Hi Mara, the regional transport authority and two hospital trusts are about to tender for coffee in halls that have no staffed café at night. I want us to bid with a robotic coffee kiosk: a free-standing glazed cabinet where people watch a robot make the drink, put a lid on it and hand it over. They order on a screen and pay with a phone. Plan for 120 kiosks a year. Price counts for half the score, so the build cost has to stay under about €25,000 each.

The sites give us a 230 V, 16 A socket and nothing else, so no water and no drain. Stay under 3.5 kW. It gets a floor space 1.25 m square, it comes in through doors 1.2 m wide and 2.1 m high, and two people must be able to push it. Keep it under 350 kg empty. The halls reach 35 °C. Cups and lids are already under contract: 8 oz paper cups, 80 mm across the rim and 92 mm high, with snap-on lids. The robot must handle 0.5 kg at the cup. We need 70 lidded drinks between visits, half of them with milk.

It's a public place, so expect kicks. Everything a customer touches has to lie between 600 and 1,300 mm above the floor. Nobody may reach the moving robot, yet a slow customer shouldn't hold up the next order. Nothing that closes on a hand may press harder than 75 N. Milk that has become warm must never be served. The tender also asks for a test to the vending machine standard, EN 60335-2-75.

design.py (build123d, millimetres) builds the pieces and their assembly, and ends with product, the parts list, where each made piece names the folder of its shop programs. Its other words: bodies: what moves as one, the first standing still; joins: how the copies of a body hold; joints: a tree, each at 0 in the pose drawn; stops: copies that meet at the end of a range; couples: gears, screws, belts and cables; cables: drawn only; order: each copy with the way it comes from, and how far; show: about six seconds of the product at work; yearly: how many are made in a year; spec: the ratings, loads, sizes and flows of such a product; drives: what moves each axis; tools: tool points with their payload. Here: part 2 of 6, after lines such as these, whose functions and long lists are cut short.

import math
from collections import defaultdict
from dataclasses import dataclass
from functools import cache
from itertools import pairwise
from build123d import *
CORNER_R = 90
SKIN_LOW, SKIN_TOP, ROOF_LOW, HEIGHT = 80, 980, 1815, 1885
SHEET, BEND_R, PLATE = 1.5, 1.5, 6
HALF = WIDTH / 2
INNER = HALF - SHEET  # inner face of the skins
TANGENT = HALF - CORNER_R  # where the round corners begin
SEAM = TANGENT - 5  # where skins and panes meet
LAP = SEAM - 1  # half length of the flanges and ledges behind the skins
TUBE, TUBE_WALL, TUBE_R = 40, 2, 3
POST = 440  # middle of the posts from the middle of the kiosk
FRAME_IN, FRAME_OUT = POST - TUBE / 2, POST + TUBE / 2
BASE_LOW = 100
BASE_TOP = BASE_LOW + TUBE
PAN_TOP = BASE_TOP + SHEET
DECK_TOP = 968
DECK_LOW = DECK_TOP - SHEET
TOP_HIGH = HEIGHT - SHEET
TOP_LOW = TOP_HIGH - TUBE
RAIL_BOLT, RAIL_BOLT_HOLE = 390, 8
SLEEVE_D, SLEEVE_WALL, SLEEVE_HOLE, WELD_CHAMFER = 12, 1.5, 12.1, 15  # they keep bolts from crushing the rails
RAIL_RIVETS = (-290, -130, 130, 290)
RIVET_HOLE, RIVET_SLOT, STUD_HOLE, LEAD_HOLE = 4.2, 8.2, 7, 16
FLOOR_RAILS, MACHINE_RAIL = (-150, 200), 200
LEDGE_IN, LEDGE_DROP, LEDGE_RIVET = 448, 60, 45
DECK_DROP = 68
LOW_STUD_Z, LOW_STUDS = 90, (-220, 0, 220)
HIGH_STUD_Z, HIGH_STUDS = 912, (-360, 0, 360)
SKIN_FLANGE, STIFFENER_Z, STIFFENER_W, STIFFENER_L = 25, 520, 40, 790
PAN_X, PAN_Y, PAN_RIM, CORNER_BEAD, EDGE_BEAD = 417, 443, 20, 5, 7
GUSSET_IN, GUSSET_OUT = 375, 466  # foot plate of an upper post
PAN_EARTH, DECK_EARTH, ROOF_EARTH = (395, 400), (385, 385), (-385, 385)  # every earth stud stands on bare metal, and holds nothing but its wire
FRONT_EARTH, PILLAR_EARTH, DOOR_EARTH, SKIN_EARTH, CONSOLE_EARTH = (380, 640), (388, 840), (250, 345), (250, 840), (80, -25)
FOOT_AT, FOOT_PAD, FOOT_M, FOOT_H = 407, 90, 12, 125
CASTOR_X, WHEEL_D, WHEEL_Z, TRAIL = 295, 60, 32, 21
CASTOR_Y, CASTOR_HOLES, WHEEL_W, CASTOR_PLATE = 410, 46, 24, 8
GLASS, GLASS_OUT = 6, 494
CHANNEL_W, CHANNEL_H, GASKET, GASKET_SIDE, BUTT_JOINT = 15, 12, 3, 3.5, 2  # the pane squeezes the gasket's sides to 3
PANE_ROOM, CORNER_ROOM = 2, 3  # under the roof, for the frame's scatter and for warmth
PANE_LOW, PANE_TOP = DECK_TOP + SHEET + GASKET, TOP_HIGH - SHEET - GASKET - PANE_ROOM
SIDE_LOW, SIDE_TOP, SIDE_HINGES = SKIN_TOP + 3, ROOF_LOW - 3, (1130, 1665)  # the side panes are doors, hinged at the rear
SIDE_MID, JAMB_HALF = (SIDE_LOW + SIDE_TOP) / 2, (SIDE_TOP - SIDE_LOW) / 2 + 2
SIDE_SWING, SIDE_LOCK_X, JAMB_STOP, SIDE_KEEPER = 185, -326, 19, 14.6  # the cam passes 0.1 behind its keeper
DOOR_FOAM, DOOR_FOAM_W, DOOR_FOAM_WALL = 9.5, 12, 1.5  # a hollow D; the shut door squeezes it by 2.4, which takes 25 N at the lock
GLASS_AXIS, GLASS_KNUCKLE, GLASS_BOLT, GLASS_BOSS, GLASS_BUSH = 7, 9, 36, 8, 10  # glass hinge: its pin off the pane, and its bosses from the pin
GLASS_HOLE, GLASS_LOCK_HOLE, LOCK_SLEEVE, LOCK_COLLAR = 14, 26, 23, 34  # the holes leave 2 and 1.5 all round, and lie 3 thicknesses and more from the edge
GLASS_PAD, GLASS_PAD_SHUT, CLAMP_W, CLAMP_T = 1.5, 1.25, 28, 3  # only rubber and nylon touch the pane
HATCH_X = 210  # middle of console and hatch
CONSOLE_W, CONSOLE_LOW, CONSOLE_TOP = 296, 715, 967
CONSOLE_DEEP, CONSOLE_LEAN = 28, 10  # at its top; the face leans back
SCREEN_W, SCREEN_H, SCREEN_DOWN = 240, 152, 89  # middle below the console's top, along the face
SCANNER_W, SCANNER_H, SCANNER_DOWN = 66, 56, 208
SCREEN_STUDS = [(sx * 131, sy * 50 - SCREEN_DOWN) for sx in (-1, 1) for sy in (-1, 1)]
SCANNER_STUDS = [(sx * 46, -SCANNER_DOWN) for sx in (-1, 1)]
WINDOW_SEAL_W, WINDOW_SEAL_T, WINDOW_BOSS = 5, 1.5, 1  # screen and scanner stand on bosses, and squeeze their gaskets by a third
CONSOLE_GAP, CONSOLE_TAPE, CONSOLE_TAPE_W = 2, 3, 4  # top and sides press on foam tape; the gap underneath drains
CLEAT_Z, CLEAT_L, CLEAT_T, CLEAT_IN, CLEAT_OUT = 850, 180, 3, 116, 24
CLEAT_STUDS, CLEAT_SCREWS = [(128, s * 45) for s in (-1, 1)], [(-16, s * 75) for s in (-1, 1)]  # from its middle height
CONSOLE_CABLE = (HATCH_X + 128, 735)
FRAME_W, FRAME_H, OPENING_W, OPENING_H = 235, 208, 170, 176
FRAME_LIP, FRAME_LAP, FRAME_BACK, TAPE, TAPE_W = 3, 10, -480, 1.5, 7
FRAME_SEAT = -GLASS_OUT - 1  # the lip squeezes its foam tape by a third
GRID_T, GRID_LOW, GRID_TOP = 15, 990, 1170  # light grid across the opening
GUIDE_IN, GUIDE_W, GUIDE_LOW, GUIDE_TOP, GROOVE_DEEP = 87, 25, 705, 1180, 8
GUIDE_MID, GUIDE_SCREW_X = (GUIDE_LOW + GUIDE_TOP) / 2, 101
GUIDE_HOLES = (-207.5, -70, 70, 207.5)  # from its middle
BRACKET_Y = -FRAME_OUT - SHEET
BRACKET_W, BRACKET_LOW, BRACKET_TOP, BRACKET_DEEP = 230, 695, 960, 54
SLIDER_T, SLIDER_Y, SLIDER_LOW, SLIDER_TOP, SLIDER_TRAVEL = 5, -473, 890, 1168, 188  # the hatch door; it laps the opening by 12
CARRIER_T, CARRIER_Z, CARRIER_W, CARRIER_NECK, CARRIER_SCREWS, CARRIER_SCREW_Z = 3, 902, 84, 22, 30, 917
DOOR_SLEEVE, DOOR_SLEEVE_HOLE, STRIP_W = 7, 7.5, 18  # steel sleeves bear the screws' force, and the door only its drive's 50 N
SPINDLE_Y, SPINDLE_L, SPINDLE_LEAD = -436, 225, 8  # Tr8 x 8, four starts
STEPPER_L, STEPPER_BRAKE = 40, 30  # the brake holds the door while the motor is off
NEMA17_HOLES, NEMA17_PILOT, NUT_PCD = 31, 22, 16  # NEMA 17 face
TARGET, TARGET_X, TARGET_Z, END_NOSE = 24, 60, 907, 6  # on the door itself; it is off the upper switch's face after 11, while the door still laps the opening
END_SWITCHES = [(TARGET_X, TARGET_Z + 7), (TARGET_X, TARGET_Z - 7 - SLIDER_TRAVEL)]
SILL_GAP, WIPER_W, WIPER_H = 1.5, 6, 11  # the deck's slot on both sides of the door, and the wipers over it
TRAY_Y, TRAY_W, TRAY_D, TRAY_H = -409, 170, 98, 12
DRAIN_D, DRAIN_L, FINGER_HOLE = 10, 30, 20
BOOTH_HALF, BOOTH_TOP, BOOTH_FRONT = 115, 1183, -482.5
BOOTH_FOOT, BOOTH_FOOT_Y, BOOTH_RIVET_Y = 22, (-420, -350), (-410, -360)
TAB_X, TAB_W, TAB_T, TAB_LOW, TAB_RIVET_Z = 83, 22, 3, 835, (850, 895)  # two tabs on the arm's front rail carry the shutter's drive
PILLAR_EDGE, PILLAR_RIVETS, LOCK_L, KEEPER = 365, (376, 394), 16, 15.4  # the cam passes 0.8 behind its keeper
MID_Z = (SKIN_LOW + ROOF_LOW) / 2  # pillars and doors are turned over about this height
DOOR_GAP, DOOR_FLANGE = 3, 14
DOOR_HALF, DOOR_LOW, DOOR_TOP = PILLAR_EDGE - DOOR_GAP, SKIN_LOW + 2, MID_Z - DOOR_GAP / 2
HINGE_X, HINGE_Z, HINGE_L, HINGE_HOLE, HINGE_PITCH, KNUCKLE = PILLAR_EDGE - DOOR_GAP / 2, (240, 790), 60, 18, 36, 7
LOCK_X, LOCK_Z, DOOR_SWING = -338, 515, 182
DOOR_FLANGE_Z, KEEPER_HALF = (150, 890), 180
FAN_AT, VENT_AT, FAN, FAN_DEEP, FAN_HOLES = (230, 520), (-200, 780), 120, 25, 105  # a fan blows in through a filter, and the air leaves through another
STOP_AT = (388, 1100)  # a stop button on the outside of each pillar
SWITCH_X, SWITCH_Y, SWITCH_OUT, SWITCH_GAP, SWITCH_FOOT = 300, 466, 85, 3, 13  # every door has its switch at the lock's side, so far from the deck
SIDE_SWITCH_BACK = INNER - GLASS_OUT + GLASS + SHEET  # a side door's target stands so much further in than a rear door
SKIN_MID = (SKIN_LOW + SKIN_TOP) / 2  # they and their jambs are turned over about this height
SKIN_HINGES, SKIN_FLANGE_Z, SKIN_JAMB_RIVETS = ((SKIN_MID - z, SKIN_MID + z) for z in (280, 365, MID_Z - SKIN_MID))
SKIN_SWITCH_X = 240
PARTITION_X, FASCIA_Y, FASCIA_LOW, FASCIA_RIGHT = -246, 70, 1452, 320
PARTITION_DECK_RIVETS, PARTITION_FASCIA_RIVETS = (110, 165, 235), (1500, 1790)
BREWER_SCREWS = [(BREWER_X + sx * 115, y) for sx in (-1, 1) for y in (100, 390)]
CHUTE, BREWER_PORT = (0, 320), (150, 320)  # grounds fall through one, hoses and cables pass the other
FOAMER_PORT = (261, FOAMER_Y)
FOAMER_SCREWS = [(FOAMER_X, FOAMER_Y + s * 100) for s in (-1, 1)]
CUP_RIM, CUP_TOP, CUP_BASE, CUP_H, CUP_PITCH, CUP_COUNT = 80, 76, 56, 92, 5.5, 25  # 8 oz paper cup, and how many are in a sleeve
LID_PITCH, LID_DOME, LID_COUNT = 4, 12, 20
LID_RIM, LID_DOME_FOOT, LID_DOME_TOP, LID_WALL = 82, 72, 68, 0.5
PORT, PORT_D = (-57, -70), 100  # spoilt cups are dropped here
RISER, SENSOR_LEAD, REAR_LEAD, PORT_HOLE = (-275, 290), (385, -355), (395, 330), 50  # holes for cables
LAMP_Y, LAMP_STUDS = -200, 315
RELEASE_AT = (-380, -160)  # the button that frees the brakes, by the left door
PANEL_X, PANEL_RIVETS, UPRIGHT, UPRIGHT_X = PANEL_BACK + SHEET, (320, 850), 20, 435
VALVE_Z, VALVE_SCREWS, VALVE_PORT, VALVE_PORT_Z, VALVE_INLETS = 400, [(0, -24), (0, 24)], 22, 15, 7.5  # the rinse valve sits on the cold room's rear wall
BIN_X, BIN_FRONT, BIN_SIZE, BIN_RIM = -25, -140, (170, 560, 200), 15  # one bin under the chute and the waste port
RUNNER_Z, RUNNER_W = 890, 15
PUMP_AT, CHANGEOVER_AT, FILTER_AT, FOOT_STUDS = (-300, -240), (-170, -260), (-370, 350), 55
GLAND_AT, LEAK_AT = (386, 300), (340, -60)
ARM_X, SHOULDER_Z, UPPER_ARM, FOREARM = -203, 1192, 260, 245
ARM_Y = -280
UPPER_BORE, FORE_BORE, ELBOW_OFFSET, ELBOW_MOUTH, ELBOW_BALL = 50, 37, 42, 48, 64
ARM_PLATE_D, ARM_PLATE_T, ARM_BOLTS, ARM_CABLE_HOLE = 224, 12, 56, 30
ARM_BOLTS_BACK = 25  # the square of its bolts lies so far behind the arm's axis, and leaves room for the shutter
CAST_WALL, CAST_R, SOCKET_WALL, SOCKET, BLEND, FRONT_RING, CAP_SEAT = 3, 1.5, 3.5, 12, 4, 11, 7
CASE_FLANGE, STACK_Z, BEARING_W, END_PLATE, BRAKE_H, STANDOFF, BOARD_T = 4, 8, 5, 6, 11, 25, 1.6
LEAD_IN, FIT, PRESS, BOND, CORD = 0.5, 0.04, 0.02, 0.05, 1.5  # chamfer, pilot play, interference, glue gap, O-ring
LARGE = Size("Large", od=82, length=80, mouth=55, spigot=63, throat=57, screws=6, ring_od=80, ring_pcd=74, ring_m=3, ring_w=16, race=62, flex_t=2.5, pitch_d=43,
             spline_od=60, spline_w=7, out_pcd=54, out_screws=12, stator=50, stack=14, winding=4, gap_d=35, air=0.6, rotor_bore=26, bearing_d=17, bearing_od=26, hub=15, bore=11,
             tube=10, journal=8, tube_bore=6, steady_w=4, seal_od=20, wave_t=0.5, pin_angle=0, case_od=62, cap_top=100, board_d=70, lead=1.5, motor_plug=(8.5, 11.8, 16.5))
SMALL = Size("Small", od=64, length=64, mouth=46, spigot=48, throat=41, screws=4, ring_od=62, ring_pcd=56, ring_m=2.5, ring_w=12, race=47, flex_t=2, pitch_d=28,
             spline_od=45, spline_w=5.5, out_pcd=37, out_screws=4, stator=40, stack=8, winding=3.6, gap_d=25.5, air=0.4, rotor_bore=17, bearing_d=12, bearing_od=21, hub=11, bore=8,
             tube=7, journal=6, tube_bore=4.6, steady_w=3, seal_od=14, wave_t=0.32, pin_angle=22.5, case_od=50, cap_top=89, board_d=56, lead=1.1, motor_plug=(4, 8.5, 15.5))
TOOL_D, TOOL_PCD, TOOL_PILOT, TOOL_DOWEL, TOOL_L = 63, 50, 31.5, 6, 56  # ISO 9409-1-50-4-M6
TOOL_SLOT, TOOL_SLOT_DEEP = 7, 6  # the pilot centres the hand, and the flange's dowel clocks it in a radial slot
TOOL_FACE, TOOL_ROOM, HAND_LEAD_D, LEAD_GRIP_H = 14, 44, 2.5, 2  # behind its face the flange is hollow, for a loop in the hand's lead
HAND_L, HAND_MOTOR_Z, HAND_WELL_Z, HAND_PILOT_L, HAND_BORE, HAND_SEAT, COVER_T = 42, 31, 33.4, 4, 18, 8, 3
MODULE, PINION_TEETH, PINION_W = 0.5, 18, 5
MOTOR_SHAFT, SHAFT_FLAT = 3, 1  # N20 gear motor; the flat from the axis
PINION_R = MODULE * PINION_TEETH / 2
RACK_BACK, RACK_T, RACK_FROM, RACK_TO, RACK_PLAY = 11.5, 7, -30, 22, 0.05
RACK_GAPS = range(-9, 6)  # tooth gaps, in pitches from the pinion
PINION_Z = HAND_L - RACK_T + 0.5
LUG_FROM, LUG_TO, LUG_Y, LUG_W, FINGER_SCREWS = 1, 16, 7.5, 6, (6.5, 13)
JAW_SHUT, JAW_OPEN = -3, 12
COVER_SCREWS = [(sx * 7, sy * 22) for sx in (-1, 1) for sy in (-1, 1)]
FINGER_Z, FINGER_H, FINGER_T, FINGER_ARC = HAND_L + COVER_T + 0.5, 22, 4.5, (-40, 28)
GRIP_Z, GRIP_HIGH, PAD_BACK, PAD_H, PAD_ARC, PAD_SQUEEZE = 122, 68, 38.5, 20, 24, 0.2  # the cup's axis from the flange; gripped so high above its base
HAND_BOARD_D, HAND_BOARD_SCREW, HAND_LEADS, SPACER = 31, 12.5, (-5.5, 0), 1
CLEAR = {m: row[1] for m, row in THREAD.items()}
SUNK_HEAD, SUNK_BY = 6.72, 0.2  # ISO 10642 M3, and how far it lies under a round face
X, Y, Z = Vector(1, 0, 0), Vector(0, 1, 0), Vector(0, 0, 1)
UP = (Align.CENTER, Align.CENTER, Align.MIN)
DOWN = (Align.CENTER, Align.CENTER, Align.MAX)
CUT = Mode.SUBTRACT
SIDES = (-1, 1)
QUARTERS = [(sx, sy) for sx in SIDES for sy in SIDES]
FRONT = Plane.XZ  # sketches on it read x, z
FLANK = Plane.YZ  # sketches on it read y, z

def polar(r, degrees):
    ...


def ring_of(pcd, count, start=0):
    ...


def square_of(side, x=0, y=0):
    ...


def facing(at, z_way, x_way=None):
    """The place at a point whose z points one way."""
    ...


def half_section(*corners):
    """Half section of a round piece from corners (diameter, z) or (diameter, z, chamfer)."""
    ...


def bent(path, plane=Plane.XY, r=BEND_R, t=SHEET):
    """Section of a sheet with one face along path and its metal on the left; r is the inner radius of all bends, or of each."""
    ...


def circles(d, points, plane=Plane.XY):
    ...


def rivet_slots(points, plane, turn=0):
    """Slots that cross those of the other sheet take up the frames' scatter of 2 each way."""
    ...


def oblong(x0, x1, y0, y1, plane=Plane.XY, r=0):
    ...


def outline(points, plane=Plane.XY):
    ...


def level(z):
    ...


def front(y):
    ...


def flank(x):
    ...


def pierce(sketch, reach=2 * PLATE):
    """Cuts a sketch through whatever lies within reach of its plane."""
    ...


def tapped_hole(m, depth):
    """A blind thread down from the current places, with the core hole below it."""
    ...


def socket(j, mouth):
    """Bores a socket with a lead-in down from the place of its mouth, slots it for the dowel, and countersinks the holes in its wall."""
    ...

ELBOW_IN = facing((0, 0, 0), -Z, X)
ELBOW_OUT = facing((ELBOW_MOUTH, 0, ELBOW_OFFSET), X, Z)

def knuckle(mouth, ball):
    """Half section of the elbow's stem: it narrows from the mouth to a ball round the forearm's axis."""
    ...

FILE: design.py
@cache
def elbow_body():
    with BuildPart() as body:
        revolve(Rot(0, 0, 180) * knuckle(LARGE.branch, ELBOW_BALL), Axis.Z)
        with Locations(ELBOW_OUT):
            Cylinder(SMALL.branch / 2, ELBOW_MOUTH, align=DOWN)
        fillet([e for e in body.edges(Select.NEW) if e.geom_type != GeomType.LINE and e.center().X < ELBOW_MOUTH - 1], BLEND)
    return body.part


@cache
def elbow_room():
    with BuildPart() as room:
        revolve(Rot(0, 0, 180) * knuckle(LARGE.spigot - 4, ELBOW_BALL - 2 * SOCKET_WALL), Axis.Z)
    return room.part


@cache
def make_elbow():
    with BuildPart() as elbow:
        add(elbow_body())
        add(elbow_room(), mode=CUT)
        with Locations(ELBOW_OUT):
            Cylinder(SMALL.throat / 2, ELBOW_MOUTH, align=DOWN, mode=CUT)
        socket(LARGE, ELBOW_IN)
        socket(SMALL, ELBOW_OUT)
    return elbow.part


# ================================================================ hand: z runs forward from the tool flange's face, the jaws move along x
TOOL_MOUTH = facing((0, 0, -TOOL_L), -Z, X)


@cache
def make_tool_flange():  # ISO 9409-1-50-4-M6
    with BuildPart() as flange:
        revolve(half_section((TOOL_ROOM, -TOOL_L), (SMALL.branch, -TOOL_L), (SMALL.branch, -TOOL_FACE - 1), (TOOL_D, 1 - TOOL_FACE), (TOOL_D, 0, LEAD_IN), (TOOL_PILOT, 0, LEAD_IN),
                             (TOOL_PILOT, -TOOL_FACE, LEAD_IN), (TOOL_ROOM, -TOOL_FACE)), Axis.Z)
        socket(SMALL, TOOL_MOUTH)
        with Locations(*ring_of(TOOL_PCD, 4, 45)):
            tapped_hole(6, 9.5)
        extrude(circles(TOOL_DOWEL, [(0, TOOL_PCD / 2)]), amount=-7, mode=CUT)
    return flange.part


def tool_slot():
    with BuildSketch() as sketch:
        with Locations((0, TOOL_PCD / 2)):
            SlotOverall(TOOL_SLOT, TOOL_DOWEL + FIT, rotation=90)
    return sketch.sketch


@cache
def make_hand_body():
    pilot, floor = TOOL_PILOT - FIT, HAND_L - RACK_T
    with BuildPart() as body:
        revolve(half_section((HAND_BORE, -HAND_PILOT_L), (pilot, -HAND_PILOT_L, LEAD_IN), (pilot, 0), (TOOL_D, 0, LEAD_IN), (TOOL_D, HAND_L), (14, HAND_L), (14, HAND_WELL_Z),
                             (4.2, HAND_WELL_Z), (4.2, HAND_MOTOR_Z), (HAND_BORE, HAND_MOTOR_Z)), Axis.Z)
        for ways in ((PINION_R - MODULE - RACK_PLAY, RACK_BACK + RACK_PLAY), (-RACK_BACK - RACK_PLAY, MODULE + RACK_PLAY - PINION_R)):
            extrude(oblong(-TOOL_D, TOOL_D, *ways, level(floor)), amount=RACK_T, mode=CUT)  # the racks' ways
        with Locations(*[(*p, HAND_L) for p in ring_of(TOOL_PCD, 4, 45)]):
            CounterBoreHole(CLEAR[6] / 2, 5.25, HAND_L - HAND_SEAT, HAND_L)
        with Locations(*[(*p, HAND_L) for p in COVER_SCREWS]):
            tapped_hole(3, 8)
        pierce(circles(CLEAR[1.6], ring_of(9, 2), level(HAND_MOTOR_Z)), 3)  # N20 gear motor
        extrude(tool_slot(), amount=TOOL_SLOT_DEEP, mode=CUT)
        with Locations(*[facing((x, 0, -HAND_PILOT_L), -Z) for x in (-HAND_BOARD_SCREW, HAND_BOARD_SCREW)]):
            tapped_hole(2, 5.5)
    return body.part


LUG_SLOT = (LUG_FROM + JAW_SHUT, LUG_TO + JAW_OPEN, LUG_Y - LUG_W / 2 - 0.2, LUG_Y + LUG_W / 2 + 0.2)


@cache
def make_hand_cover():
    with BuildPart() as cover:
        extrude(circles(TOOL_D, [(0, 0)]), amount=COVER_T)
        for turn in (0, 180):
            pierce(Rot(0, 0, turn) * oblong(*LUG_SLOT, r=2))  # its ends stop the jaw
        with Locations(*[(*p, COVER_T) for p in COVER_SCREWS]):
            CounterSinkHole(CLEAR[3] / 2, SUNK_HEAD / 2, COVER_T, 90)
    return cover.part


@cache
def make_rack():
    pitch, flank_run = math.pi * MODULE, MODULE * math.tan(math.radians(20))
    gap, low, high = pitch / 4 + 0.025, HAND_L - RACK_T + RACK_PLAY, HAND_L - RACK_PLAY
    with BuildPart() as rack:
        extrude(oblong(RACK_FROM, RACK_TO, PINION_R - MODULE, RACK_BACK, level(low)), amount=high - low)
        extrude(oblong(LUG_FROM, LUG_TO, LUG_Y - LUG_W / 2, LUG_Y + LUG_W / 2, level(high), r=2.5), amount=FINGER_Z - high)
        with BuildSketch(level(low)):
            with Locations(*[(k * pitch, PINION_R) for k in RACK_GAPS]):
                Polygon((-gap - flank_run, -MODULE), (gap + flank_run, -MODULE), (gap - 1.25 * flank_run, 1.25 * MODULE), (1.25 * flank_run - gap, 1.25 * MODULE), align=None)
        extrude(amount=FINGER_Z - low, mode=CUT)  # the cutter runs on through the lug's flank
        pierce(circles(3, [(x, LUG_Y) for x in FINGER_SCREWS], level(FINGER_Z)))  # tapped M3
    return rack.part


def flatted(play):
    """Section of the gear motor's shaft."""
    with BuildSketch() as section:
        Circle((MOTOR_SHAFT + play) / 2)
        with Locations((SHAFT_FLAT + play / 2, 0)):
            Rectangle(MOTOR_SHAFT, MOTOR_SHAFT, align=(Align.MIN, Align.CENTER), mode=CUT)
    return section.sketch


@cache
def make_pinion():
    base, root, tip = PINION_R * math.cos(math.radians(20)), PINION_R - 1.25 * MODULE, PINION_R + MODULE
    involute = lambda r: math.degrees(math.sqrt(max(r / base, 1) ** 2 - 1) - math.acos(min(base / r, 1)))
    half = lambda r: math.degrees((math.pi * MODULE / 2 - 0.03) / (2 * PINION_R)) + involute(PINION_R) - involute(r)
    radii = (base, (base + PINION_R) / 2, PINION_R, PINION_R + MODULE / 2, tip)
    with BuildPart() as pinion:
        with BuildSketch():
            with BuildLine():
                for k in range(PINION_TEETH):
                    a, b = k * 360 / PINION_TEETH, (k + 1) * 360 / PINION_TEETH
                    for side in SIDES:
                        Line(polar(root, a + side * half(base)), polar(base, a + side * half(base)))
                        Spline(*[polar(r, a + side * half(r)) for r in radii])
                    Line(polar(tip, a - half(tip)), polar(tip, a + half(tip)))
                    Line(polar(root, a + half(base)), polar(root, b - half(base)))
            make_face()
            add(flatted(FIT), mode=CUT)
        extrude(amount=PINION_W)
    return pinion.part


@cache
def make_finger():
    """Drawn as it lies on the mill: y runs forward to the cup."""
    inner, outer, root = PAD_BACK, PAD_BACK + FINGER_T, FINGER_Z + 5
    on = lambda r, a: Vector(*polar(r, a)) + Vector(0, GRIP_Z)
    heel, toe = FINGER_ARC
    with BuildPart() as finger:
        with BuildSketch() as plan:
            with BuildLine():
                Polyline(on(inner, heel), (19, root), (3.5, root), (3.5, FINGER_Z), (24, FINGER_Z), on(outer, heel + 8))
                ThreePointArc(on(outer, heel + 8), on(outer, 0), on(outer, toe))
                Line(on(outer, toe), on(inner, toe))
                ThreePointArc(on(inner, toe), on(inner, 0), on(inner, heel))
            make_face()
            corner = lambda p: plan.vertices().sort_by_distance(p)[0]
            fillet(corner((19, root)), 2.5)
            fillet(corner(on(outer, heel + 8)), 12)
            fillet([corner(on(outer, toe)), corner(on(inner, toe)), corner(on(inner, heel)), corner((24, FINGER_Z))], 2)
        extrude(amount=FINGER_H / 2, both=True)
        pierce(circles(CLEAR[3], [(x, -LUG_Y) for x in FINGER_SCREWS], front(FINGER_Z)), 5)
    return finger.part


@cache
def make_finger_pad():
    """A wedge whose face has the cup's cone, so that it bears over its whole height; z is up."""
    face = lambda z: (CUP_BASE + (CUP_TOP - 0.6 - CUP_BASE) * (GRIP_HIGH + z) / (CUP_H - 3) - 2 * PAD_SQUEEZE, z)
    with BuildPart() as pad:
        revolve(Rot(0, 0, -PAD_ARC) * half_section(face(-PAD_H / 2), (2 * PAD_BACK, -PAD_H / 2), (2 * PAD_BACK, PAD_H / 2), face(PAD_H / 2)), Axis.Z, 2 * PAD_ARC)
    return pad.part


@cache
def make_hand_board():
    with BuildPart() as board:
        extrude(circles(HAND_BOARD_D, [(0, 0)]), amount=BOARD_T)
        pierce(circles(CLEAR[2], ring_of(2 * HAND_BOARD_SCREW, 2)))
    return board.part


@cache
def make_spacer():
    with BuildPart() as spacer:
        Cylinder(2.5, SPACER, align=UP)
        Hole(CLEAR[2] / 2)
    return spacer.part


@cache
def make_gear_motor():  # N20 with encoder
    with BuildPart() as motor:
        Box(12, 10, 9, align=DOWN)
        with BuildSketch(level(-9)):
            Circle(6)
            Rectangle(12, 10, mode=Mode.INTERSECT)
        extrude(amount=-18)
        extrude(oblong(-6, 6, -6, 6, level(-27), r=2), amount=-4)
        Cylinder(2, 0.8, align=UP)
        pierce(circles(MOTOR_SHAFT + 0.05, [(0, 0)]), 5)
        extrude(circles(1.6, ring_of(9, 2)), amount=-2.1, mode=CUT)
    return motor.part


@cache
def make_gear_motor_shaft():
    with BuildPart() as shaft:
        extrude(circles(MOTOR_SHAFT, [(0, 0)], level(-4.95)), amount=PINION_Z - HAND_MOTOR_Z + 4.95)
        extrude(flatted(0), amount=10)
    return shaft.part


@cache
def make_cup():
    with BuildPart() as cup:
        revolve(half_section((0, 5), (CUP_BASE, 5), (CUP_BASE - 1, 0), (CUP_BASE, 0), (CUP_TOP - 0.6, CUP_H - 3), (CUP_RIM, CUP_H - 3, 0.8), (CUP_RIM, CUP_H, 0.8), (CUP_TOP - 1, CUP_H),
                             (CUP_BASE + 0.2, 5.6), (0, 5.6)), Axis.Z)
    return cup.part


@cache
def make_lid():
    """From the top of the cup's rim, under which its bead snaps."""
    skirt = LID_RIM - 2 * LID_WALL
    with BuildPart() as lid:
        revolve(half_section((0, LID_DOME), (LID_DOME_TOP - 2 * LID_WALL, LID_DOME), (LID_DOME_FOOT - 2 * LID_WALL, 0), (skirt, 0), (skirt, -2), (CUP_RIM - 0.8, -2.8), (skirt, -LID_PITCH),
                             (LID_RIM, -LID_PITCH), (LID_RIM, LID_WALL), (LID_DOME_FOOT, LID_WALL), (LID_DOME_TOP, LID_DOME + LID_WALL), (0, LID_DOME + LID_WALL)), Axis.Z)
    return lid.part


# ================================================================ frames
RAIL_L = 2 * FRAME_IN
LOWER_POST_L = DECK_LOW - BASE_LOW
UPPER_POST_L = TOP_HIGH - DECK_TOP - PLATE
UPRIGHT_L = DECK_LOW - TUBE - BASE_TOP
ARM_RAILS = [ARM_Y + ARM_BOLTS_BACK + s * ARM_BOLTS for s in SIDES]
SHUTTER_BACK = ARM_RAILS[0] - TUBE / 2 - TAB_T + FRAME_OUT  # the shutter stands so far behind the hatch door


def tube_section(plane, wide=TUBE):
    with BuildSketch(plane) as section:
        RectangleRounded(wide, wide, TUBE_R)
        RectangleRounded(wide - 2 * TUBE_WALL, wide - 2 * TUBE_WALL, TUBE_R - TUBE_WALL, mode=CUT)
    return section.sketch


def sleeve_holes(xs):
    """Through both walls, with chamfers for welds that are dressed flush."""
    with Locations(*[facing((x, 0, s * TUBE / 2), s * Z) for x in xs for s in SIDES]):
        CounterSinkHole(SLEEVE_HOLE / 2, WELD_CHAMFER / 2, TUBE / 2, 90)


@cache
def make_rail():
    with BuildPart() as rail:
        extrude(tube_section(FLANK), amount=RAIL_L / 2, both=True)
        sleeve_holes([s * RAIL_BOLT for s in SIDES])
        pierce(circles(RIVET_HOLE, [(x, 0) for x in RAIL_RIVETS], front(-TUBE / 2)))
    return rail.part


@cache
def make_arm_rail():
    with BuildPart() as rail:
        extrude(tube_section(FLANK), amount=RAIL_L / 2, both=True)
        sleeve_holes([ARM_X + s * ARM_BOLTS for s in SIDES])
    return rail.part


@cache
def make_sleeve():
    with BuildPart() as sleeve:
        Cylinder(SLEEVE_D / 2, TUBE)
        Hole(SLEEVE_D / 2 - SLEEVE_WALL)
    return sleeve.part


@cache
def make_lower_post():
    with BuildPart() as post:
        extrude(tube_section(Plane.XY), amount=LOWER_POST_L)
    return post.part


@cache
def make_upright():
    """Two of them are welded on a gauge of the electric panel's width, and carry it."""
    with BuildPart() as upright:
        extrude(tube_section(Plane.XY, UPRIGHT), amount=UPRIGHT_L)
        pierce(circles(RIVET_HOLE, [(0, z - BASE_TOP) for z in PANEL_RIVETS], front(-UPRIGHT / 2)))
    return upright.part


@cache
def make_shutter_tab():
    with BuildPart() as tab:
        extrude(oblong(-TAB_W / 2, TAB_W / 2, TAB_LOW, DECK_LOW - TUBE / 4, FRONT, r=2), amount=TAB_T)
        pierce(circles(RIVET_HOLE, [(0, z) for z in TAB_RIVET_Z], FRONT))
    return tab.part


@cache
def make_upper_post():
    with BuildPart() as post:
        extrude(tube_section(Plane.XY), amount=UPPER_POST_L)
    return post.part


CASTOR_BOLTS = square_of(CASTOR_HOLES, CASTOR_X - POST, CASTOR_Y - POST)
POST_BOLTS = [(RAIL_BOLT - POST, 0), (0, RAIL_BOLT - POST)]


@cache
def make_castor_plate():
    """About the middle of its post."""
    with BuildPart() as plate:
        extrude(oblong(CASTOR_X - 38 - POST, TUBE / 2, CASTOR_Y - 38 - POST, TUBE / 2, r=6), amount=CASTOR_PLATE / 2, both=True)
        pierce(circles(6, CASTOR_BOLTS))  # tapped M6
        pierce(circles(CLEAR[FOOT_M], [(FOOT_AT - POST, FOOT_AT - POST)]))
    return plate.part


@cache
def make_post_foot():
    near, far = GUSSET_IN - POST, GUSSET_OUT - POST
    with BuildPart() as foot:
        extrude(outline([(near, -far), (-far, near), (far, near), (far, far), (near, far)]), amount=PLATE, dir=Z)
        fillet(foot.edges().filter_by(Axis.Z), 10)
        pierce(circles(CLEAR[6], POST_BOLTS))
    return foot.part


@cache
def make_ledge():
    """Reaches from a rail to the skin; drawn for the front, with its top at z = 0."""
    with BuildPart() as ledge:
        extrude(bent([(-LEDGE_IN, 0), (-INNER, 0), (-INNER, -LEDGE_DROP)], FLANK), amount=LAP, both=True)
        pierce(circles(STUD_HOLE, [(x, LOW_STUD_Z - PAN_TOP) for x in LOW_STUDS], front(-INNER)))
        pierce(rivet_slots([(s * x, z) for x in PILLAR_RIVETS for s in SIDES for z in (-LEDGE_RIVET, SKIN_JAMB_RIVETS[0] - PAN_TOP)], front(-INNER)))
    return ledge.part


@cache
def make_corner_plate():
    """Closes the floor between two ledges, a post and the round of the skin; drawn for the rear right."""
    rim, lap = INNER - 0.5, FRAME_IN - FRAME_OUT + LEDGE_IN
    with BuildPart() as plate:
        with BuildSketch() as plan:
            with BuildLine():
                Polyline((LAP, LEDGE_IN), (lap, LEDGE_IN), (FRAME_IN, FRAME_OUT), (FRAME_OUT, FRAME_OUT), (FRAME_OUT, FRAME_IN), (LEDGE_IN, lap), (LEDGE_IN, LAP), (rim, LAP), (rim, rim), (LAP, rim), close=True)
            make_face()
            fillet(plan.vertices().sort_by_distance((rim, rim, 0))[0], rim - TANGENT)
            fillet(plan.vertices().sort_by_distance((FRAME_OUT, FRAME_OUT, 0))[0], TUBE_R - 0.5)
        extrude(amount=SHEET)
    return plate.part


def tray(half_x, half_y, rim):
    """An open tray standing on z = 0. Its corners are closed with beads of sealant."""
    flat_x, flat_y = half_x - BEND_R - SHEET - 1, half_y - BEND_R - SHEET - 1
    with BuildPart() as pan:
        extrude(bent([(-half_x, rim), (-half_x, 0), (half_x, 0), (half_x, rim)], FRONT), amount=flat_y, both=True)
        extrude(bent([(-half_y, rim), (-half_y, 0), (half_y, 0), (half_y, rim)], FLANK), amount=flat_x, both=True)
    return pan.part


@cache
def make_corner_bead(rim, lap):
    """It fills the bend relief and laps floor and walls; about the tray's outer corner, with the tray toward -x and -y."""
    half = 4 * lap
    with BuildPart() as bead:
        extrude(outline([(-lap, -lap), (0, -lap), (0, -2), (-2, 0), (-lap, 0)]), amount=rim, dir=Z)
        add(Pos(-half, -half) * tray(half, half, rim), mode=CUT)
    return bead.part


@cache
def make_edge_bead():
    """Closes the gap between the floor pan and the rail on its right."""
    with BuildPart() as bead:
        extrude(outline([(PAN_X, 0), (PAN_X + EDGE_BEAD, 0), (PAN_X, EDGE_BEAD)], FRONT), amount=FRAME_IN, both=True)
    return bead.part


@cache
def make_runner():
    """The right one, about the middle of its web; turned over it is the left one. The bin's rim slides in it up to the tab."""
    half, start, t = (DECK_LOW - TUBE - RUNNER_Z) / 2, BIN_FRONT + BEND_R + 1, BEND_R + SHEET + 1
    with BuildPart() as runner:
        extrude(bent([(-RUNNER_W, -half), (0, -half), (0, half), (-RUNNER_W, half)], front(start + 4)), amount=FRAME_OUT - start - 4, dir=Y)
        extrude(bent([(0, start + 10), (0, BIN_FRONT - SHEET), (-RUNNER_W, BIN_FRONT - SHEET)][::-1], level(0)), amount=half - t, both=True)
    return runner.part


FLOOR_STUDS = [(PUMP_AT[0] + s * FOOT_STUDS, PUMP_AT[1]) for s in SIDES]
CHANGEOVER_STUDS = [(CHANGEOVER_AT[0] + x, CHANGEOVER_AT[1] + y) for x, y in VALVE_SCREWS]
FILTER_STUDS = [(FILTER_AT[0], FILTER_AT[1] + s * FOOT_STUDS) for s in SIDES]
PAN_RIVETS = [(RAIL_RIVETS[k], y) for k, y in zip((0, 1, 3), (*FLOOR_RAILS, FLOOR_RAILS[0]))]  # where nothing stands


@cache
def make_floor_pan():
    with BuildPart() as pan:
        add(tray(PAN_X, PAN_Y, PAN_RIM))
        pierce(circles(RIVET_HOLE, PAN_RIVETS))
        pierce(circles(5, FLOOR_STUDS + CHANGEOVER_STUDS + [PAN_EARTH]))
        pierce(circles(20.5, [GLAND_AT]))
    return pan.part


DECK_BOLTS = [(sx * a, sy * b) for sx, sy in QUARTERS for a, b in ((RAIL_BOLT, POST), (POST, RAIL_BOLT))]
ARM_PLATE_BOLTS = square_of(2 * ARM_BOLTS, ARM_X, ARM_Y + ARM_BOLTS_BACK)
BOOTH_RIVETS = [(s * (BOOTH_HALF + BOOTH_FOOT - 10), y) for s in SIDES for y in BOOTH_RIVET_Y]  # from the hatch's middle
PARTITION_RIVET_X = PARTITION_X - 14
SWITCH_FEET = [(s * 15, SWITCH_Y + SWITCH_FOOT) for s in SIDES]
# The doors' switch brackets, each drawn as if it stood at the rear; those of the cabinet's doors hang under the deck
HANGING_SWITCH_AT = {"lower door": Pos(-SWITCH_X, 0, DECK_LOW) * Rot(0, 180, 0),
                     **{door: Rot(0, 0, s * 90) * Pos(-s * SKIN_SWITCH_X, 0, DECK_LOW) * Rot(0, 180, 0) for door, s in (("left skin", 1), ("right skin", -1))}}
SWITCH_AT = {"upper door": Pos(SWITCH_X, 0, DECK_TOP), **HANGING_SWITCH_AT,
             **{door: Rot(0, 0, s * 90) * Pos(-s * SWITCH_X, -SIDE_SWITCH_BACK, DECK_TOP) for door, s in (("left door", 1), ("right door", -1))}}
SWITCH_RIVETS = [tuple((at * Pos(*p)).position)[:2] for at in SWITCH_AT.values() for p in SWITCH_FEET]

@cache
def make_deck():
    """Its top lies at z = 0; front skin, jambs and pillars are fastened to its flanges."""
    notch, section = INNER - BEND_R - SHEET - 2, [(INNER, -DECK_DROP), (INNER, 0), (-INNER, 0), (-INNER, -DECK_DROP)]
    with BuildPart() as deck:
        with BuildSketch():
            RectangleRounded(2 * INNER, 2 * INNER, CORNER_R - SHEET)
            with PolarLocations(notch, 4):
                Rectangle(10, 2 * LAP + 4, align=(Align.MIN, Align.CENTER), mode=CUT)  # bend reliefs
        extrude(amount=-SHEET)
        for plane in (FRONT, FLANK):
            extrude(bent(section, plane), amount=LAP, both=True)
        pierce(circles(STUD_HOLE, [(a, HIGH_STUD_Z - DECK_TOP) for a in HIGH_STUDS], front(-INNER)))
        ends = [(s * x, MID_Z - DECK_TOP) for x in PILLAR_RIVETS for s in SIDES]
        pierce(rivet_slots(ends, front(INNER)))
        for s in SIDES:
            pierce(circles(RIVET_HOLE, ends, flank(s * INNER)))
        rivets = [(PARTITION_RIVET_X, y) for y in PARTITION_DECK_RIVETS] + SWITCH_RIVETS + [(HATCH_X + x, y) for x, y in BOOTH_RIVETS]
        for d, points in ((RAIL_BOLT_HOLE, DECK_BOLTS), (CLEAR[8], ARM_PLATE_BOLTS), (CLEAR[5], BREWER_SCREWS + FOAMER_SCREWS), (PORT_D, [PORT, CHUTE]), (PORT_HOLE, [BREWER_PORT]),
                          (ARM_CABLE_HOLE, [(ARM_X, ARM_Y), RISER, FOAMER_PORT]), (RIVET_HOLE, rivets),
                          (LEAD_HOLE, [SENSOR_LEAD, REAR_LEAD, (HATCH_X, TRAY_Y)]), (5, FILTER_STUDS + [DECK_EARTH]), (22.5, [RELEASE_AT])):
            pierce(circles(d, points))
        for at in (Pos(HATCH_X, 0), Pos(HATCH_X, SHUTTER_BACK)):
            pierce(at * oblong(-GUIDE_IN, GUIDE_IN, SLIDER_Y - SLIDER_T / 2 - SILL_GAP, SLIDER_Y + SLIDER_T / 2 + SILL_GAP))  # hatch door and shutter sink through here
            for s in SIDES:
                pierce(at * oblong(*sorted((s * (GUIDE_IN - 1), s * (GUIDE_IN + GUIDE_W + 1))), FRAME_BACK - 1, BRACKET_Y + 1, r=1))  # and their guides pass here
    return deck.part


# ================================================================ skins, roof and doors
ROLL_R = CORNER_R - SHEET
CONSOLE_STUDS = [(HATCH_X + s * x, CLEAT_Z + z) for s in SIDES for x, z in CLEAT_STUDS]
SKIN_STUDS = [(x, LOW_STUD_Z) for x in LOW_STUDS] + [(x, HIGH_STUD_Z) for x in HIGH_STUDS]  # flush, under the paint
LAMP_AT = [(s * LAMP_STUDS, LAMP_Y) for s in SIDES]
JAMB_RIVETS = [(x, z) for x in PILLAR_RIVETS for z in SKIN_JAMB_RIVETS]
hinge_holes = lambda x, hinges: [(x, z + s * HINGE_PITCH / 2) for z in hinges for s in SIDES]
over_at = lambda z: Pos(0, 0, z) * Rot(0, 180, 0) * Pos(0, 0, -z)
turned_over = over_at(MID_Z)


@cache
def make_front_skin():
    with BuildPart() as skin:
        extrude(bent([(-HALF, -SEAM), (-HALF, -HALF), (HALF, -HALF), (HALF, -SEAM)], level(SKIN_LOW), ROLL_R), amount=SKIN_TOP - SKIN_LOW, dir=Z)
        pierce(circles(LEAD_HOLE, [CONSOLE_CABLE], front(-HALF)))
        pierce(circles(5, SKIN_STUDS + CONSOLE_STUDS + [FRONT_EARTH], front(-HALF)))
    return skin.part


def steel_door(low, top, flanges, hinges, lock_z, earth):
    """Drawn as if it stood at the rear, with its hinges on the right."""
    with BuildPart() as door:
        extrude(oblong(-DOOR_HALF, DOOR_HALF, low, top, front(HALF), r=2), amount=SHEET)
        for s in SIDES:
            pierce(oblong(s * DOOR_HALF - 5, s * DOOR_HALF + 5, flanges[0] - 2, flanges[1] + 2, front(HALF)))
        extrude(bent([(DOOR_HALF, HALF - DOOR_FLANGE), (DOOR_HALF, HALF), (-DOOR_HALF, HALF), (-DOOR_HALF, HALF - DOOR_FLANGE)], level(flanges[0])), amount=flanges[1] - flanges[0], dir=Z)
        pierce(circles(RIVET_HOLE, hinge_holes(HINGE_X - HINGE_HOLE, hinges), front(HALF)), 3)
        pierce(circles(5, [earth], front(HALF)))
        pierce(Pos(LOCK_X, 0, lock_z) * lock_section(19.2, 16.2, front(HALF)), 3)
    return door.part


@cache
def make_side_skin():
    """The right one opens on the electric panel, the drives of the hatch and the console's cable, the left one on pump, valve and filter"""
    return steel_door(SKIN_LOW, SKIN_TOP, SKIN_FLANGE_Z, SKIN_HINGES, SKIN_MID, SKIN_EARTH)


@cache
def make_skin_jamb(hinged):
    """Drawn on the hinges' side; at the lock its short flange is the keeper"""
    edge, (low, high) = SEAM - 0.5, SKIN_FLANGE_Z
    with BuildPart() as jamb:
        extrude(oblong(PILLAR_EDGE, edge, SKIN_LOW, SKIN_TOP, front(HALF), r=1), amount=SHEET)
        for x in (PILLAR_EDGE, edge):
            pierce(oblong(x - 5, x + 5, low - 2, high + 2, front(HALF)))
        extrude(bent([(edge, HALF - SKIN_FLANGE), (edge, HALF), (PILLAR_EDGE, HALF), (PILLAR_EDGE, HALF - KEEPER)], level(low)), amount=high - low, dir=Z)
        pierce(rivet_slots([p for p in JAMB_RIVETS if p[1] < SKIN_MID], front(HALF), 90))
        pierce(circles(RIVET_HOLE, [p for p in JAMB_RIVETS if p[1] > SKIN_MID], front(HALF)))
        if hinged:
            pierce(circles(RIVET_HOLE, hinge_holes(HINGE_X + HINGE_HOLE, SKIN_HINGES), front(HALF)), 3)
    return jamb.part


@cache
def make_stiffener():
    """Bonded behind the front skin, against kicks"""
    half = STIFFENER_W / 2
    with BuildPart() as stiffener:
        extrude(bent([(SKIN_FLANGE, half), (0, half), (0, -half), (SKIN_FLANGE, -half)], FLANK), amount=STIFFENER_L / 2, both=True)
    return stiffener.part


PILLAR_RIVET_Z = (PAN_TOP - LEDGE_RIVET, MID_Z, TOP_LOW - LEDGE_RIVET)


@cache
def make_pillar():
    """The right one: hinges below, the keeper of a lock above. Turned over it is the left one."""
    keeper_z = 2 * MID_Z - LOCK_Z
    with BuildPart() as pillar:
        extrude(bent([(HALF, SEAM), (HALF, HALF), (PILLAR_EDGE, HALF)], level(SKIN_LOW), ROLL_R), amount=ROOF_LOW - SKIN_LOW, dir=Z)
        pierce(oblong(PILLAR_EDGE - 5, PILLAR_EDGE + 5, keeper_z - KEEPER_HALF - 2, keeper_z + KEEPER_HALF + 2, front(HALF)))
        extrude(bent([(PILLAR_EDGE + 10, HALF), (PILLAR_EDGE, HALF), (PILLAR_EDGE, HALF - KEEPER)], level(keeper_z)), amount=KEEPER_HALF, both=True)
        pierce(circles(RIVET_HOLE, [(x, MID_Z) for x in PILLAR_RIVETS] + hinge_holes(HINGE_X + HINGE_HOLE, HINGE_Z), front(HALF)))
        pierce(rivet_slots([(x, z) for x in PILLAR_RIVETS for z in PILLAR_RIVET_Z[::2]], front(HALF), 90))
        pierce(circles(22.5, [STOP_AT], front(HALF)))
        pierce(circles(5, [PILLAR_EARTH], front(HALF)))
    return pillar.part


@cache
def make_service_door():
    """The lower one; turned over it is the upper one."""
    with BuildPart() as door:
        add(steel_door(DOOR_LOW, DOOR_TOP, DOOR_FLANGE_Z, HINGE_Z, LOCK_Z, DOOR_EARTH))
        with BuildSketch(front(HALF)) as openings:
            with Locations(FAN_AT, VENT_AT):
                Circle(58)
                with GridLocations(FAN_HOLES, FAN_HOLES, 2, 2):
                    Circle(CLEAR[4] / 2)
        pierce(openings.sketch)
    return door.part


@cache
def make_roof_plate():
    with BuildPart() as roof:
        extrude(oblong(-HALF, HALF, -HALF, HALF, r=CORNER_R), amount=SHEET)
        pierce(circles(6, DECK_BOLTS))  # studs
        pierce(circles(5, LAMP_AT + [ROOF_EARTH]))
    return roof.part


@cache
def make_roof_band():
    with BuildPart() as band:
        extrude(bent([(-HALF, 0), (-HALF, -HALF), (HALF, -HALF), (HALF, 0)], Plane.XY, ROLL_R), amount=TOP_HIGH - ROOF_LOW, dir=Z)
    return band.part


# ================================================================ glazing: each drawn as if it stood at the front
def u_section(wide, high, wall, floor):
    return outline([(-wide / 2, 0), (wide / 2, 0), (wide / 2, high), (wide / 2 - wall, high), (wide / 2 - wall, floor), (wall - wide / 2, floor), (wall - wide / 2, high), (-wide / 2, high)], FLANK)


@cache
def make_channel():
    with BuildPart() as channel:
        extrude(u_section(CHANNEL_W, CHANNEL_H, SHEET, SHEET), amount=LAP, both=True)
    return channel.part


@cache
def make_gasket():
    with BuildPart() as gasket:
        extrude(u_section(CHANNEL_W - 2 * SHEET, CHANNEL_H - SHEET, GASKET_SIDE, GASKET), amount=LAP, both=True)
    return gasket.part


@cache
def make_butt_joint(low=PANE_LOW, top=PANE_TOP):
    with BuildPart() as bead:
        extrude(oblong(-BUTT_JOINT / 2, BUTT_JOINT / 2, low, top, FRONT), amount=GLASS / 2, both=True)
    return bead.part


@cache
def make_front_pane():
    half = FRAME_W / 2 - FRAME_LAP + 2
    with BuildPart() as pane:
        extrude(oblong(BUTT_JOINT - SEAM, SEAM - BUTT_JOINT, PANE_LOW, PANE_TOP, FRONT), amount=GLASS / 2, both=True)
        pierce(oblong(HATCH_X - half, HATCH_X + half, 0, SKIN_TOP + FRAME_H - FRAME_LAP + 2, FRONT, r=6))
    return pane.part


@cache
def make_corner_pane():
    """The right one."""
    with BuildPart() as pane:
        extrude(bent([(SEAM, -GLASS_OUT), (GLASS_OUT, -GLASS_OUT), (GLASS_OUT, -SEAM)], level(DECK_TOP), GLASS_OUT - GLASS - TANGENT, GLASS), amount=TOP_HIGH - CORNER_ROOM - DECK_TOP, dir=Z)
    return pane.part


# ================================================================ side doors: each drawn as if it stood at the rear, with its hinges on the right
STOP_FACE = GLASS_OUT - SIDE_KEEPER + SHEET
GLASS_BOSSES = [(-GLASS_BOLT, s * HINGE_PITCH / 2) for s in SIDES]  # in a hinge's frame


@cache
def make_side_pane():
    with BuildPart() as pane:
        extrude(oblong(-DOOR_HALF, DOOR_HALF, SIDE_LOW, SIDE_TOP, front(GLASS_OUT), r=3), amount=GLASS)
        pierce(circles(GLASS_HOLE, hinge_holes(HINGE_X - GLASS_BOLT, SIDE_HINGES), front(GLASS_OUT)))
        pierce(circles(GLASS_LOCK_HOLE, [(SIDE_LOCK_X, SIDE_MID)], front(GLASS_OUT)))
    return pane.part


@cache
def make_jamb(hinged):
    """Welded to a post. Its face is flush with the glass, and its last flange is the door's stop and the lock's keeper."""
    web = SEAM - BUTT_JOINT
    with BuildPart() as jamb:
        extrude(bent([(POST, FRAME_OUT + SHEET), (web, FRAME_OUT + SHEET), (web, GLASS_OUT), (PILLAR_EDGE, GLASS_OUT), (PILLAR_EDGE, STOP_FACE), (PILLAR_EDGE - JAMB_STOP, STOP_FACE)], level(SIDE_MID)),
                amount=JAMB_HALF, both=True)
        if hinged:
            pierce(circles(RIVET_HOLE, hinge_holes(HINGE_X + HINGE_HOLE, SIDE_HINGES), front(GLASS_OUT)), 3)
    return jamb.part


@cache
def make_door_foam():
    """Drawn as the shut door flattens its crown."""
    edge, crown = PILLAR_EDGE - JAMB_STOP, GLASS_OUT - GLASS + DOOR_FOAM_WALL / 3
    with BuildPart() as foam:
        with BuildSketch(level(SIDE_LOW)) as section:
            add(oblong(edge, edge + DOOR_FOAM_W, STOP_FACE, crown))
            fillet(section.vertices().group_by(Axis.Y)[-1], DOOR_FOAM_W / 3)
            offset(amount=-DOOR_FOAM_WALL, mode=CUT)
        extrude(amount=SIDE_TOP - SIDE_LOW)
    return foam.part


@cache
def make_glass_hinge(side):
    """z points out of the pane and the pin runs along y. The fixed leaf (side 1) has the pin; the other has two tapped bosses, on which its clamp plate stops."""
    third = HINGE_L / 6
    low, high, end = (0, SHEET, 30) if side > 0 else (GLASS_PAD_SHUT, GLASS_PAD_SHUT + 2, GLASS_BOLT + CLAMP_W / 2)
    with BuildPart() as leaf:
        extrude(oblong(*sorted((side * 5, side * end)), -HINGE_L / 2, HINGE_L / 2, level(low)), amount=high - low)
        for y0, y1 in ((-HINGE_L / 2, -third), (third, HINGE_L / 2)) if side > 0 else ((0.1 - third, third - 0.1),):
            extrude(circles(GLASS_KNUCKLE, [(0, GLASS_AXIS)], front(y0)), amount=y1 - y0, dir=Y)
            extrude(outline([(0, GLASS_AXIS - 2), (side * 5, low), (side * 11, high), (side * 2, GLASS_AXIS + 2)], front(y0)), amount=y1 - y0, dir=Y)
        extrude(circles(5 if side > 0 else 5.1, [(0, GLASS_AXIS)], FRONT), amount=HINGE_L / 2, both=True, mode=Mode.ADD if side > 0 else CUT)
        if side > 0:
            pierce(circles(RIVET_HOLE, hinge_holes(HINGE_HOLE, [0])))
        else:
            extrude(circles(GLASS_BOSS, GLASS_BOSSES, level(low)), amount=-GLASS - 2 * low)
            extrude(circles(5, GLASS_BOSSES, level(low)), amount=-GLASS - 2 * low, mode=CUT)
    return leaf.part


@cache
def make_clamp_plate(hole, thick):
    """The plate behind the pane, or one of the gaskets."""
    with BuildPart() as plate:
        extrude(oblong(-GLASS_BOLT - CLAMP_W / 2, CLAMP_W / 2 - GLASS_BOLT, -HINGE_L / 2, HINGE_L / 2), amount=thick)
        pierce(circles(hole, GLASS_BOSSES))
    return plate.part


@cache
def make_lock_sleeve():
    """From the pane's outer face. It lines the round hole, and its own hole has the lock's flats."""
    with BuildPart() as sleeve:
        revolve(half_section((0, GLASS_PAD), (LOCK_COLLAR, GLASS_PAD, 0.5), (LOCK_COLLAR, 0), (LOCK_SLEEVE, 0), (LOCK_SLEEVE, -GLASS - GLASS_PAD_SHUT), (0, -GLASS - GLASS_PAD_SHUT)), Axis.Z)
        pierce(lock_section(19.2, 16.2))
    return sleeve.part


@cache
def make_switch_target():
    with BuildPart() as target:
        extrude(oblong(-TARGET / 2, TARGET / 2, -TARGET / 2, TARGET / 2, r=3), amount=SHEET)
    return target.part


# ================================================================ console: its origin lies on the skin, under its middle
CONSOLE_FOOT = CONSOLE_DEEP + (CONSOLE_TOP - CONSOLE_LOW) * math.tan(math.radians(CONSOLE_LEAN))
CONSOLE_FACE = Plane((0, -CONSOLE_DEEP, CONSOLE_TOP), X, -Y.rotate(Axis.X, -CONSOLE_LEAN))
CONSOLE_SECTION = [(-CONSOLE_GAP, CONSOLE_TOP), (-CONSOLE_DEEP, CONSOLE_TOP), (-CONSOLE_FOOT, CONSOLE_LOW), (-CONSOLE_GAP, CONSOLE_LOW)]
SCREEN_WINDOW, SCANNER_WINDOW = (SCREEN_W, SCREEN_H, SCREEN_DOWN), (SCANNER_W, SCANNER_H, SCANNER_DOWN)


def window(w, h, down, by=0, plane=Plane.XY):
    return oblong(-w / 2 - by, w / 2 + by, -down - h / 2 - by, h / 2 - down + by, plane, r=2)


@cache
def make_console():
    with BuildPart() as console:
        extrude(bent(CONSOLE_SECTION, FLANK), amount=CONSOLE_W / 2 - SHEET, both=True)
        for size in (SCREEN_WINDOW, SCANNER_WINDOW):
            pierce(window(*size, plane=CONSOLE_FACE), 2)
        pierce(circles(5, SCREEN_STUDS + SCANNER_STUDS, CONSOLE_FACE), 2)
        pierce(circles(5, [CONSOLE_EARTH], level(CONSOLE_LOW)), 2)
    return console.part


@cache
def make_console_cheek():
    """TIG welded to the console all along its edge, and dressed."""
    with BuildPart() as cheek:
        extrude(outline(CONSOLE_SECTION, FLANK), amount=SHEET / 2, both=True)
        fillet(cheek.edges().filter_by(Axis.X).sort_by(Axis.Y)[:2], BEND_R + SHEET)
        pierce(circles(CLEAR[4], [(y, CLEAT_Z + z) for y, z in CLEAT_SCREWS], FLANK))
    return cheek.part


@cache
def make_console_tape():
    half, top = CONSOLE_W / 2 + CONSOLE_TAPE_W / 2, CONSOLE_TOP + CONSOLE_TAPE_W / 2
    with BuildPart() as tape:
        extrude(oblong(-half, half, CONSOLE_LOW, top, FRONT), amount=CONSOLE_TAPE)
        pierce(oblong(CONSOLE_TAPE_W - half, half - CONSOLE_TAPE_W, 0, top - CONSOLE_TAPE_W, FRONT))
    return tape.part


@cache
def make_window_gasket(w, h, down):
    with BuildPart() as gasket:
        extrude(window(w, h, down, WINDOW_SEAL_W, level(-SHEET - WINDOW_BOSS)), amount=WINDOW_SEAL_T)
        pierce(window(w, h, down))
    return gasket.part


@cache
def make_cleat():
    """The right one, about its middle height; turned over it is the left one."""
    cheek = CONSOLE_W / 2 - SHEET
    with BuildPart() as cleat:
        extrude(bent([(cheek, -CLEAT_OUT), (cheek, 0), (CLEAT_IN, 0)], Plane.XY, CLEAT_T, CLEAT_T), amount=CLEAT_L / 2, both=True)
        pierce(circles(STUD_HOLE, CLEAT_STUDS, FRONT))
        pierce(circles(4, CLEAT_SCREWS, flank(cheek)), CLEAT_T)  # tapped M4
    return cleat.part


def panel_unit(w, h, down, studs, deep):
    """A unit behind the console's face, which lies at z = 0: glass in the window, a plate on the studs, a case behind."""
    ear, rim = max(x for x, _ in studs) + 6, WINDOW_SEAL_W + 1
    with BuildPart() as unit:
        extrude(window(w, h, down, -0.3), amount=-deep)
        extrude(oblong(-ear, ear, -down - h / 2 - rim, h / 2 - down + rim, level(-SHEET - WINDOW_BOSS), r=3), amount=-SHEET)
        extrude(circles(11, studs, level(-SHEET)), amount=-WINDOW_BOSS)
        pierce(circles(STUD_HOLE, studs))
    return unit.part


@cache
def make_screen():
    return panel_unit(*SCREEN_WINDOW, SCREEN_STUDS, 16)


@cache
def make_scanner():
    return panel_unit(*SCANNER_WINDOW, SCANNER_STUDS, 42)


# ================================================================ hatch: x is measured from its middle
LOWER_GUIDE_SCREWS, UPPER_GUIDE_SCREWS = ([(s * GUIDE_SCREW_X, GUIDE_MID + z) for s in SIDES for z in pair] for pair in (GUIDE_HOLES[:2], GUIDE_HOLES[2:]))
BRACKET_RIVETS = [(x - HATCH_X, DECK_LOW - TUBE / 2) for x in RAIL_RIVETS[2:]]
DOOR_SCREWS = [(s * CARRIER_SCREWS, CARRIER_SCREW_Z) for s in SIDES]
TAB_RIVETS = [(s * TAB_X, z) for s in SIDES for z in TAB_RIVET_Z]
NUT_SCREWS = [(0, SPINDLE_Y + s * NUT_PCD / 2) for s in SIDES]
MOTOR_SCREWS = square_of(NEMA17_HOLES, 0, SPINDLE_Y)
BOOTH_REAR, BOOTH_SCREWS = SHUTTER_BACK - FRAME_OUT, UPPER_GUIDE_SCREWS[1::2]


@cache
def make_hatch_frame():
    top = SKIN_TOP + FRAME_H
    with BuildPart() as frame:
        extrude(oblong(-FRAME_W / 2, FRAME_W / 2, SKIN_TOP, top, front(FRAME_SEAT)), amount=FRAME_LIP)
        extrude(oblong(FRAME_LAP - FRAME_W / 2, FRAME_W / 2 - FRAME_LAP, SKIN_TOP, top - FRAME_LAP, front(FRAME_BACK)), amount=FRAME_BACK - FRAME_SEAT)
        fillet(frame.edges().filter_by(Axis.Y).filter_by_position(Axis.Z, top - FRAME_LAP - 1, top - FRAME_LAP + 1), 5)
        pierce(oblong(-OPENING_W / 2, OPENING_W / 2, 0, SKIN_TOP + OPENING_H, front(FRAME_BACK), r=4.5), 20)  # round corners
        with Locations(*[facing((x, FRAME_BACK, z), Y) for x, z in UPPER_GUIDE_SCREWS]):
            tapped_hole(4, 8)
    return frame.part


@cache
def make_hatch_tape():
    half, top = FRAME_W / 2 - 0.5, SKIN_TOP + FRAME_H - 0.5
    with BuildPart() as tape:
        extrude(oblong(-half, half, SKIN_TOP + 1, top, front(FRAME_SEAT)), amount=-TAPE)
        pierce(oblong(TAPE_W - half, half - TAPE_W, 0, top - TAPE_W, front(FRAME_SEAT)))
    return tape.part


@cache
def make_grid_bar(side):
    with BuildPart() as bar:
        extrude(oblong(*sorted((side * GUIDE_IN, side * (GUIDE_IN + GUIDE_W))), GRID_LOW, GRID_TOP, front(BRACKET_Y), r=2), amount=-GRID_T)
        pierce(circles(CLEAR[4], UPPER_GUIDE_SCREWS, front(BRACKET_Y)), GRID_T)
    return bar.part


@cache
def make_guide():
    """The right one, about its middle height; turned over it is the left one."""
    with BuildPart() as guide:
        with BuildSketch():
            add(oblong(GUIDE_IN, GUIDE_IN + GUIDE_W, FRAME_BACK, BRACKET_Y))
            add(oblong(0, GUIDE_IN + GROOVE_DEEP, SLIDER_Y - SLIDER_T / 2 - 0.25, SLIDER_Y + SLIDER_T / 2 + 0.25), mode=CUT)
        extrude(amount=(GUIDE_TOP - GUIDE_LOW) / 2, both=True)
        pierce(circles(CLEAR[4], [(GUIDE_SCREW_X, z) for z in GUIDE_HOLES], front(SLIDER_Y)), 20)
    return guide.part


@cache
def make_hatch_door():
    half = GUIDE_IN + GROOVE_DEEP - 0.4
    with BuildPart() as door:
        extrude(oblong(-half, half, SLIDER_LOW, SLIDER_TOP, front(SLIDER_Y), r=3), amount=SLIDER_T / 2, both=True)
        pierce(circles(DOOR_SLEEVE_HOLE, DOOR_SCREWS, front(SLIDER_Y)))
    return door.part


@cache
def make_door_strip():
    face = front(SLIDER_Y - SLIDER_T / 2)
    with BuildPart() as strip:
        extrude(oblong(-CARRIER_W / 2, CARRIER_W / 2, CARRIER_SCREW_Z - STRIP_W / 2, CARRIER_SCREW_Z + STRIP_W / 2, face, r=3), amount=SHEET)
        pierce(circles(CLEAR[4], DOOR_SCREWS, face))
    return strip.part


@cache
def make_hatch_bracket():
    with BuildPart() as bracket:
        extrude(bent([(BRACKET_Y, BRACKET_TOP), (BRACKET_Y, BRACKET_LOW), (BRACKET_Y + BRACKET_DEEP, BRACKET_LOW)], FLANK), amount=BRACKET_W / 2, both=True)
        pierce(oblong(-CARRIER_NECK / 2 - 3, CARRIER_NECK / 2 + 3, CARRIER_Z - SLIDER_TRAVEL, CARRIER_Z + CARRIER_T, front(BRACKET_Y), r=2))  # its ends stop the carrier
        for d, points in ((RIVET_HOLE, BRACKET_RIVETS + TAB_RIVETS), (CLEAR[4], LOWER_GUIDE_SCREWS), (12.3, END_SWITCHES)):
            pierce(circles(d, points, front(BRACKET_Y)))
        pierce(circles(NEMA17_PILOT + 0.4, [(0, SPINDLE_Y)], level(BRACKET_LOW)))
        pierce(circles(CLEAR[3], MOTOR_SCREWS, level(BRACKET_LOW)))
    return bracket.part


@cache
def make_carrier():
    back, top = SLIDER_Y + SLIDER_T / 2, CARRIER_SCREW_Z + STRIP_W / 2
    with BuildPart() as carrier:
        extrude(bent([(back, top), (back, CARRIER_Z), (SPINDLE_Y + 14, CARRIER_Z)], FLANK, CARRIER_T, CARRIER_T), amount=CARRIER_NECK / 2, both=True)
        extrude(oblong(-CARRIER_W / 2, CARRIER_W / 2, CARRIER_Z + 2 * CARRIER_T + 2, top, front(back), r=2), amount=-CARRIER_T)
        pierce(circles(4, DOOR_SCREWS, front(back)))  # tapped M4
        pierce(circles(10.4, [(0, SPINDLE_Y)], level(CARRIER_Z)))
        pierce(circles(CLEAR[3], NUT_SCREWS, level(CARRIER_Z)))
    return carrier.part


@cache
def make_stepper():  # NEMA 17
    with BuildPart() as motor:
        Box(42.3, 42.3, STEPPER_L, align=DOWN)
        chamfer(motor.edges().filter_by(Axis.Z), 4.5)
        Cylinder(19, STEPPER_L + STEPPER_BRAKE, align=DOWN)
        Cylinder(NEMA17_PILOT / 2, 2, align=UP)
        pierce(circles(8.05, [(0, 0)]), 30)
        extrude(circles(3, square_of(NEMA17_HOLES)), amount=-4.5, mode=CUT)
    return motor.part


@cache
def make_lead_screw():
    with BuildPart() as screw:
        revolve(half_section((0, -29.95), (8, -29.95), (8, SPINDLE_L, 1), (0, SPINDLE_L)), Axis.Z)
    return screw.part


@cache
def make_lead_nut():
    with BuildPart() as nut:
        revolve(half_section((8, -3.5), (22, -3.5), (22, 0), (10.2, 0), (10.2, 11.5), (8, 11.5)), Axis.Z)
        pierce(circles(3, ring_of(NUT_PCD, 4)))  # tapped M3
    return nut.part


@cache
def make_drip_tray():
    with BuildPart() as pan:
        add(tray(TRAY_W / 2, TRAY_D / 2, TRAY_H))
        pierce(circles(DRAIN_D + 0.1, [(0, 0)]))
    return pan.part
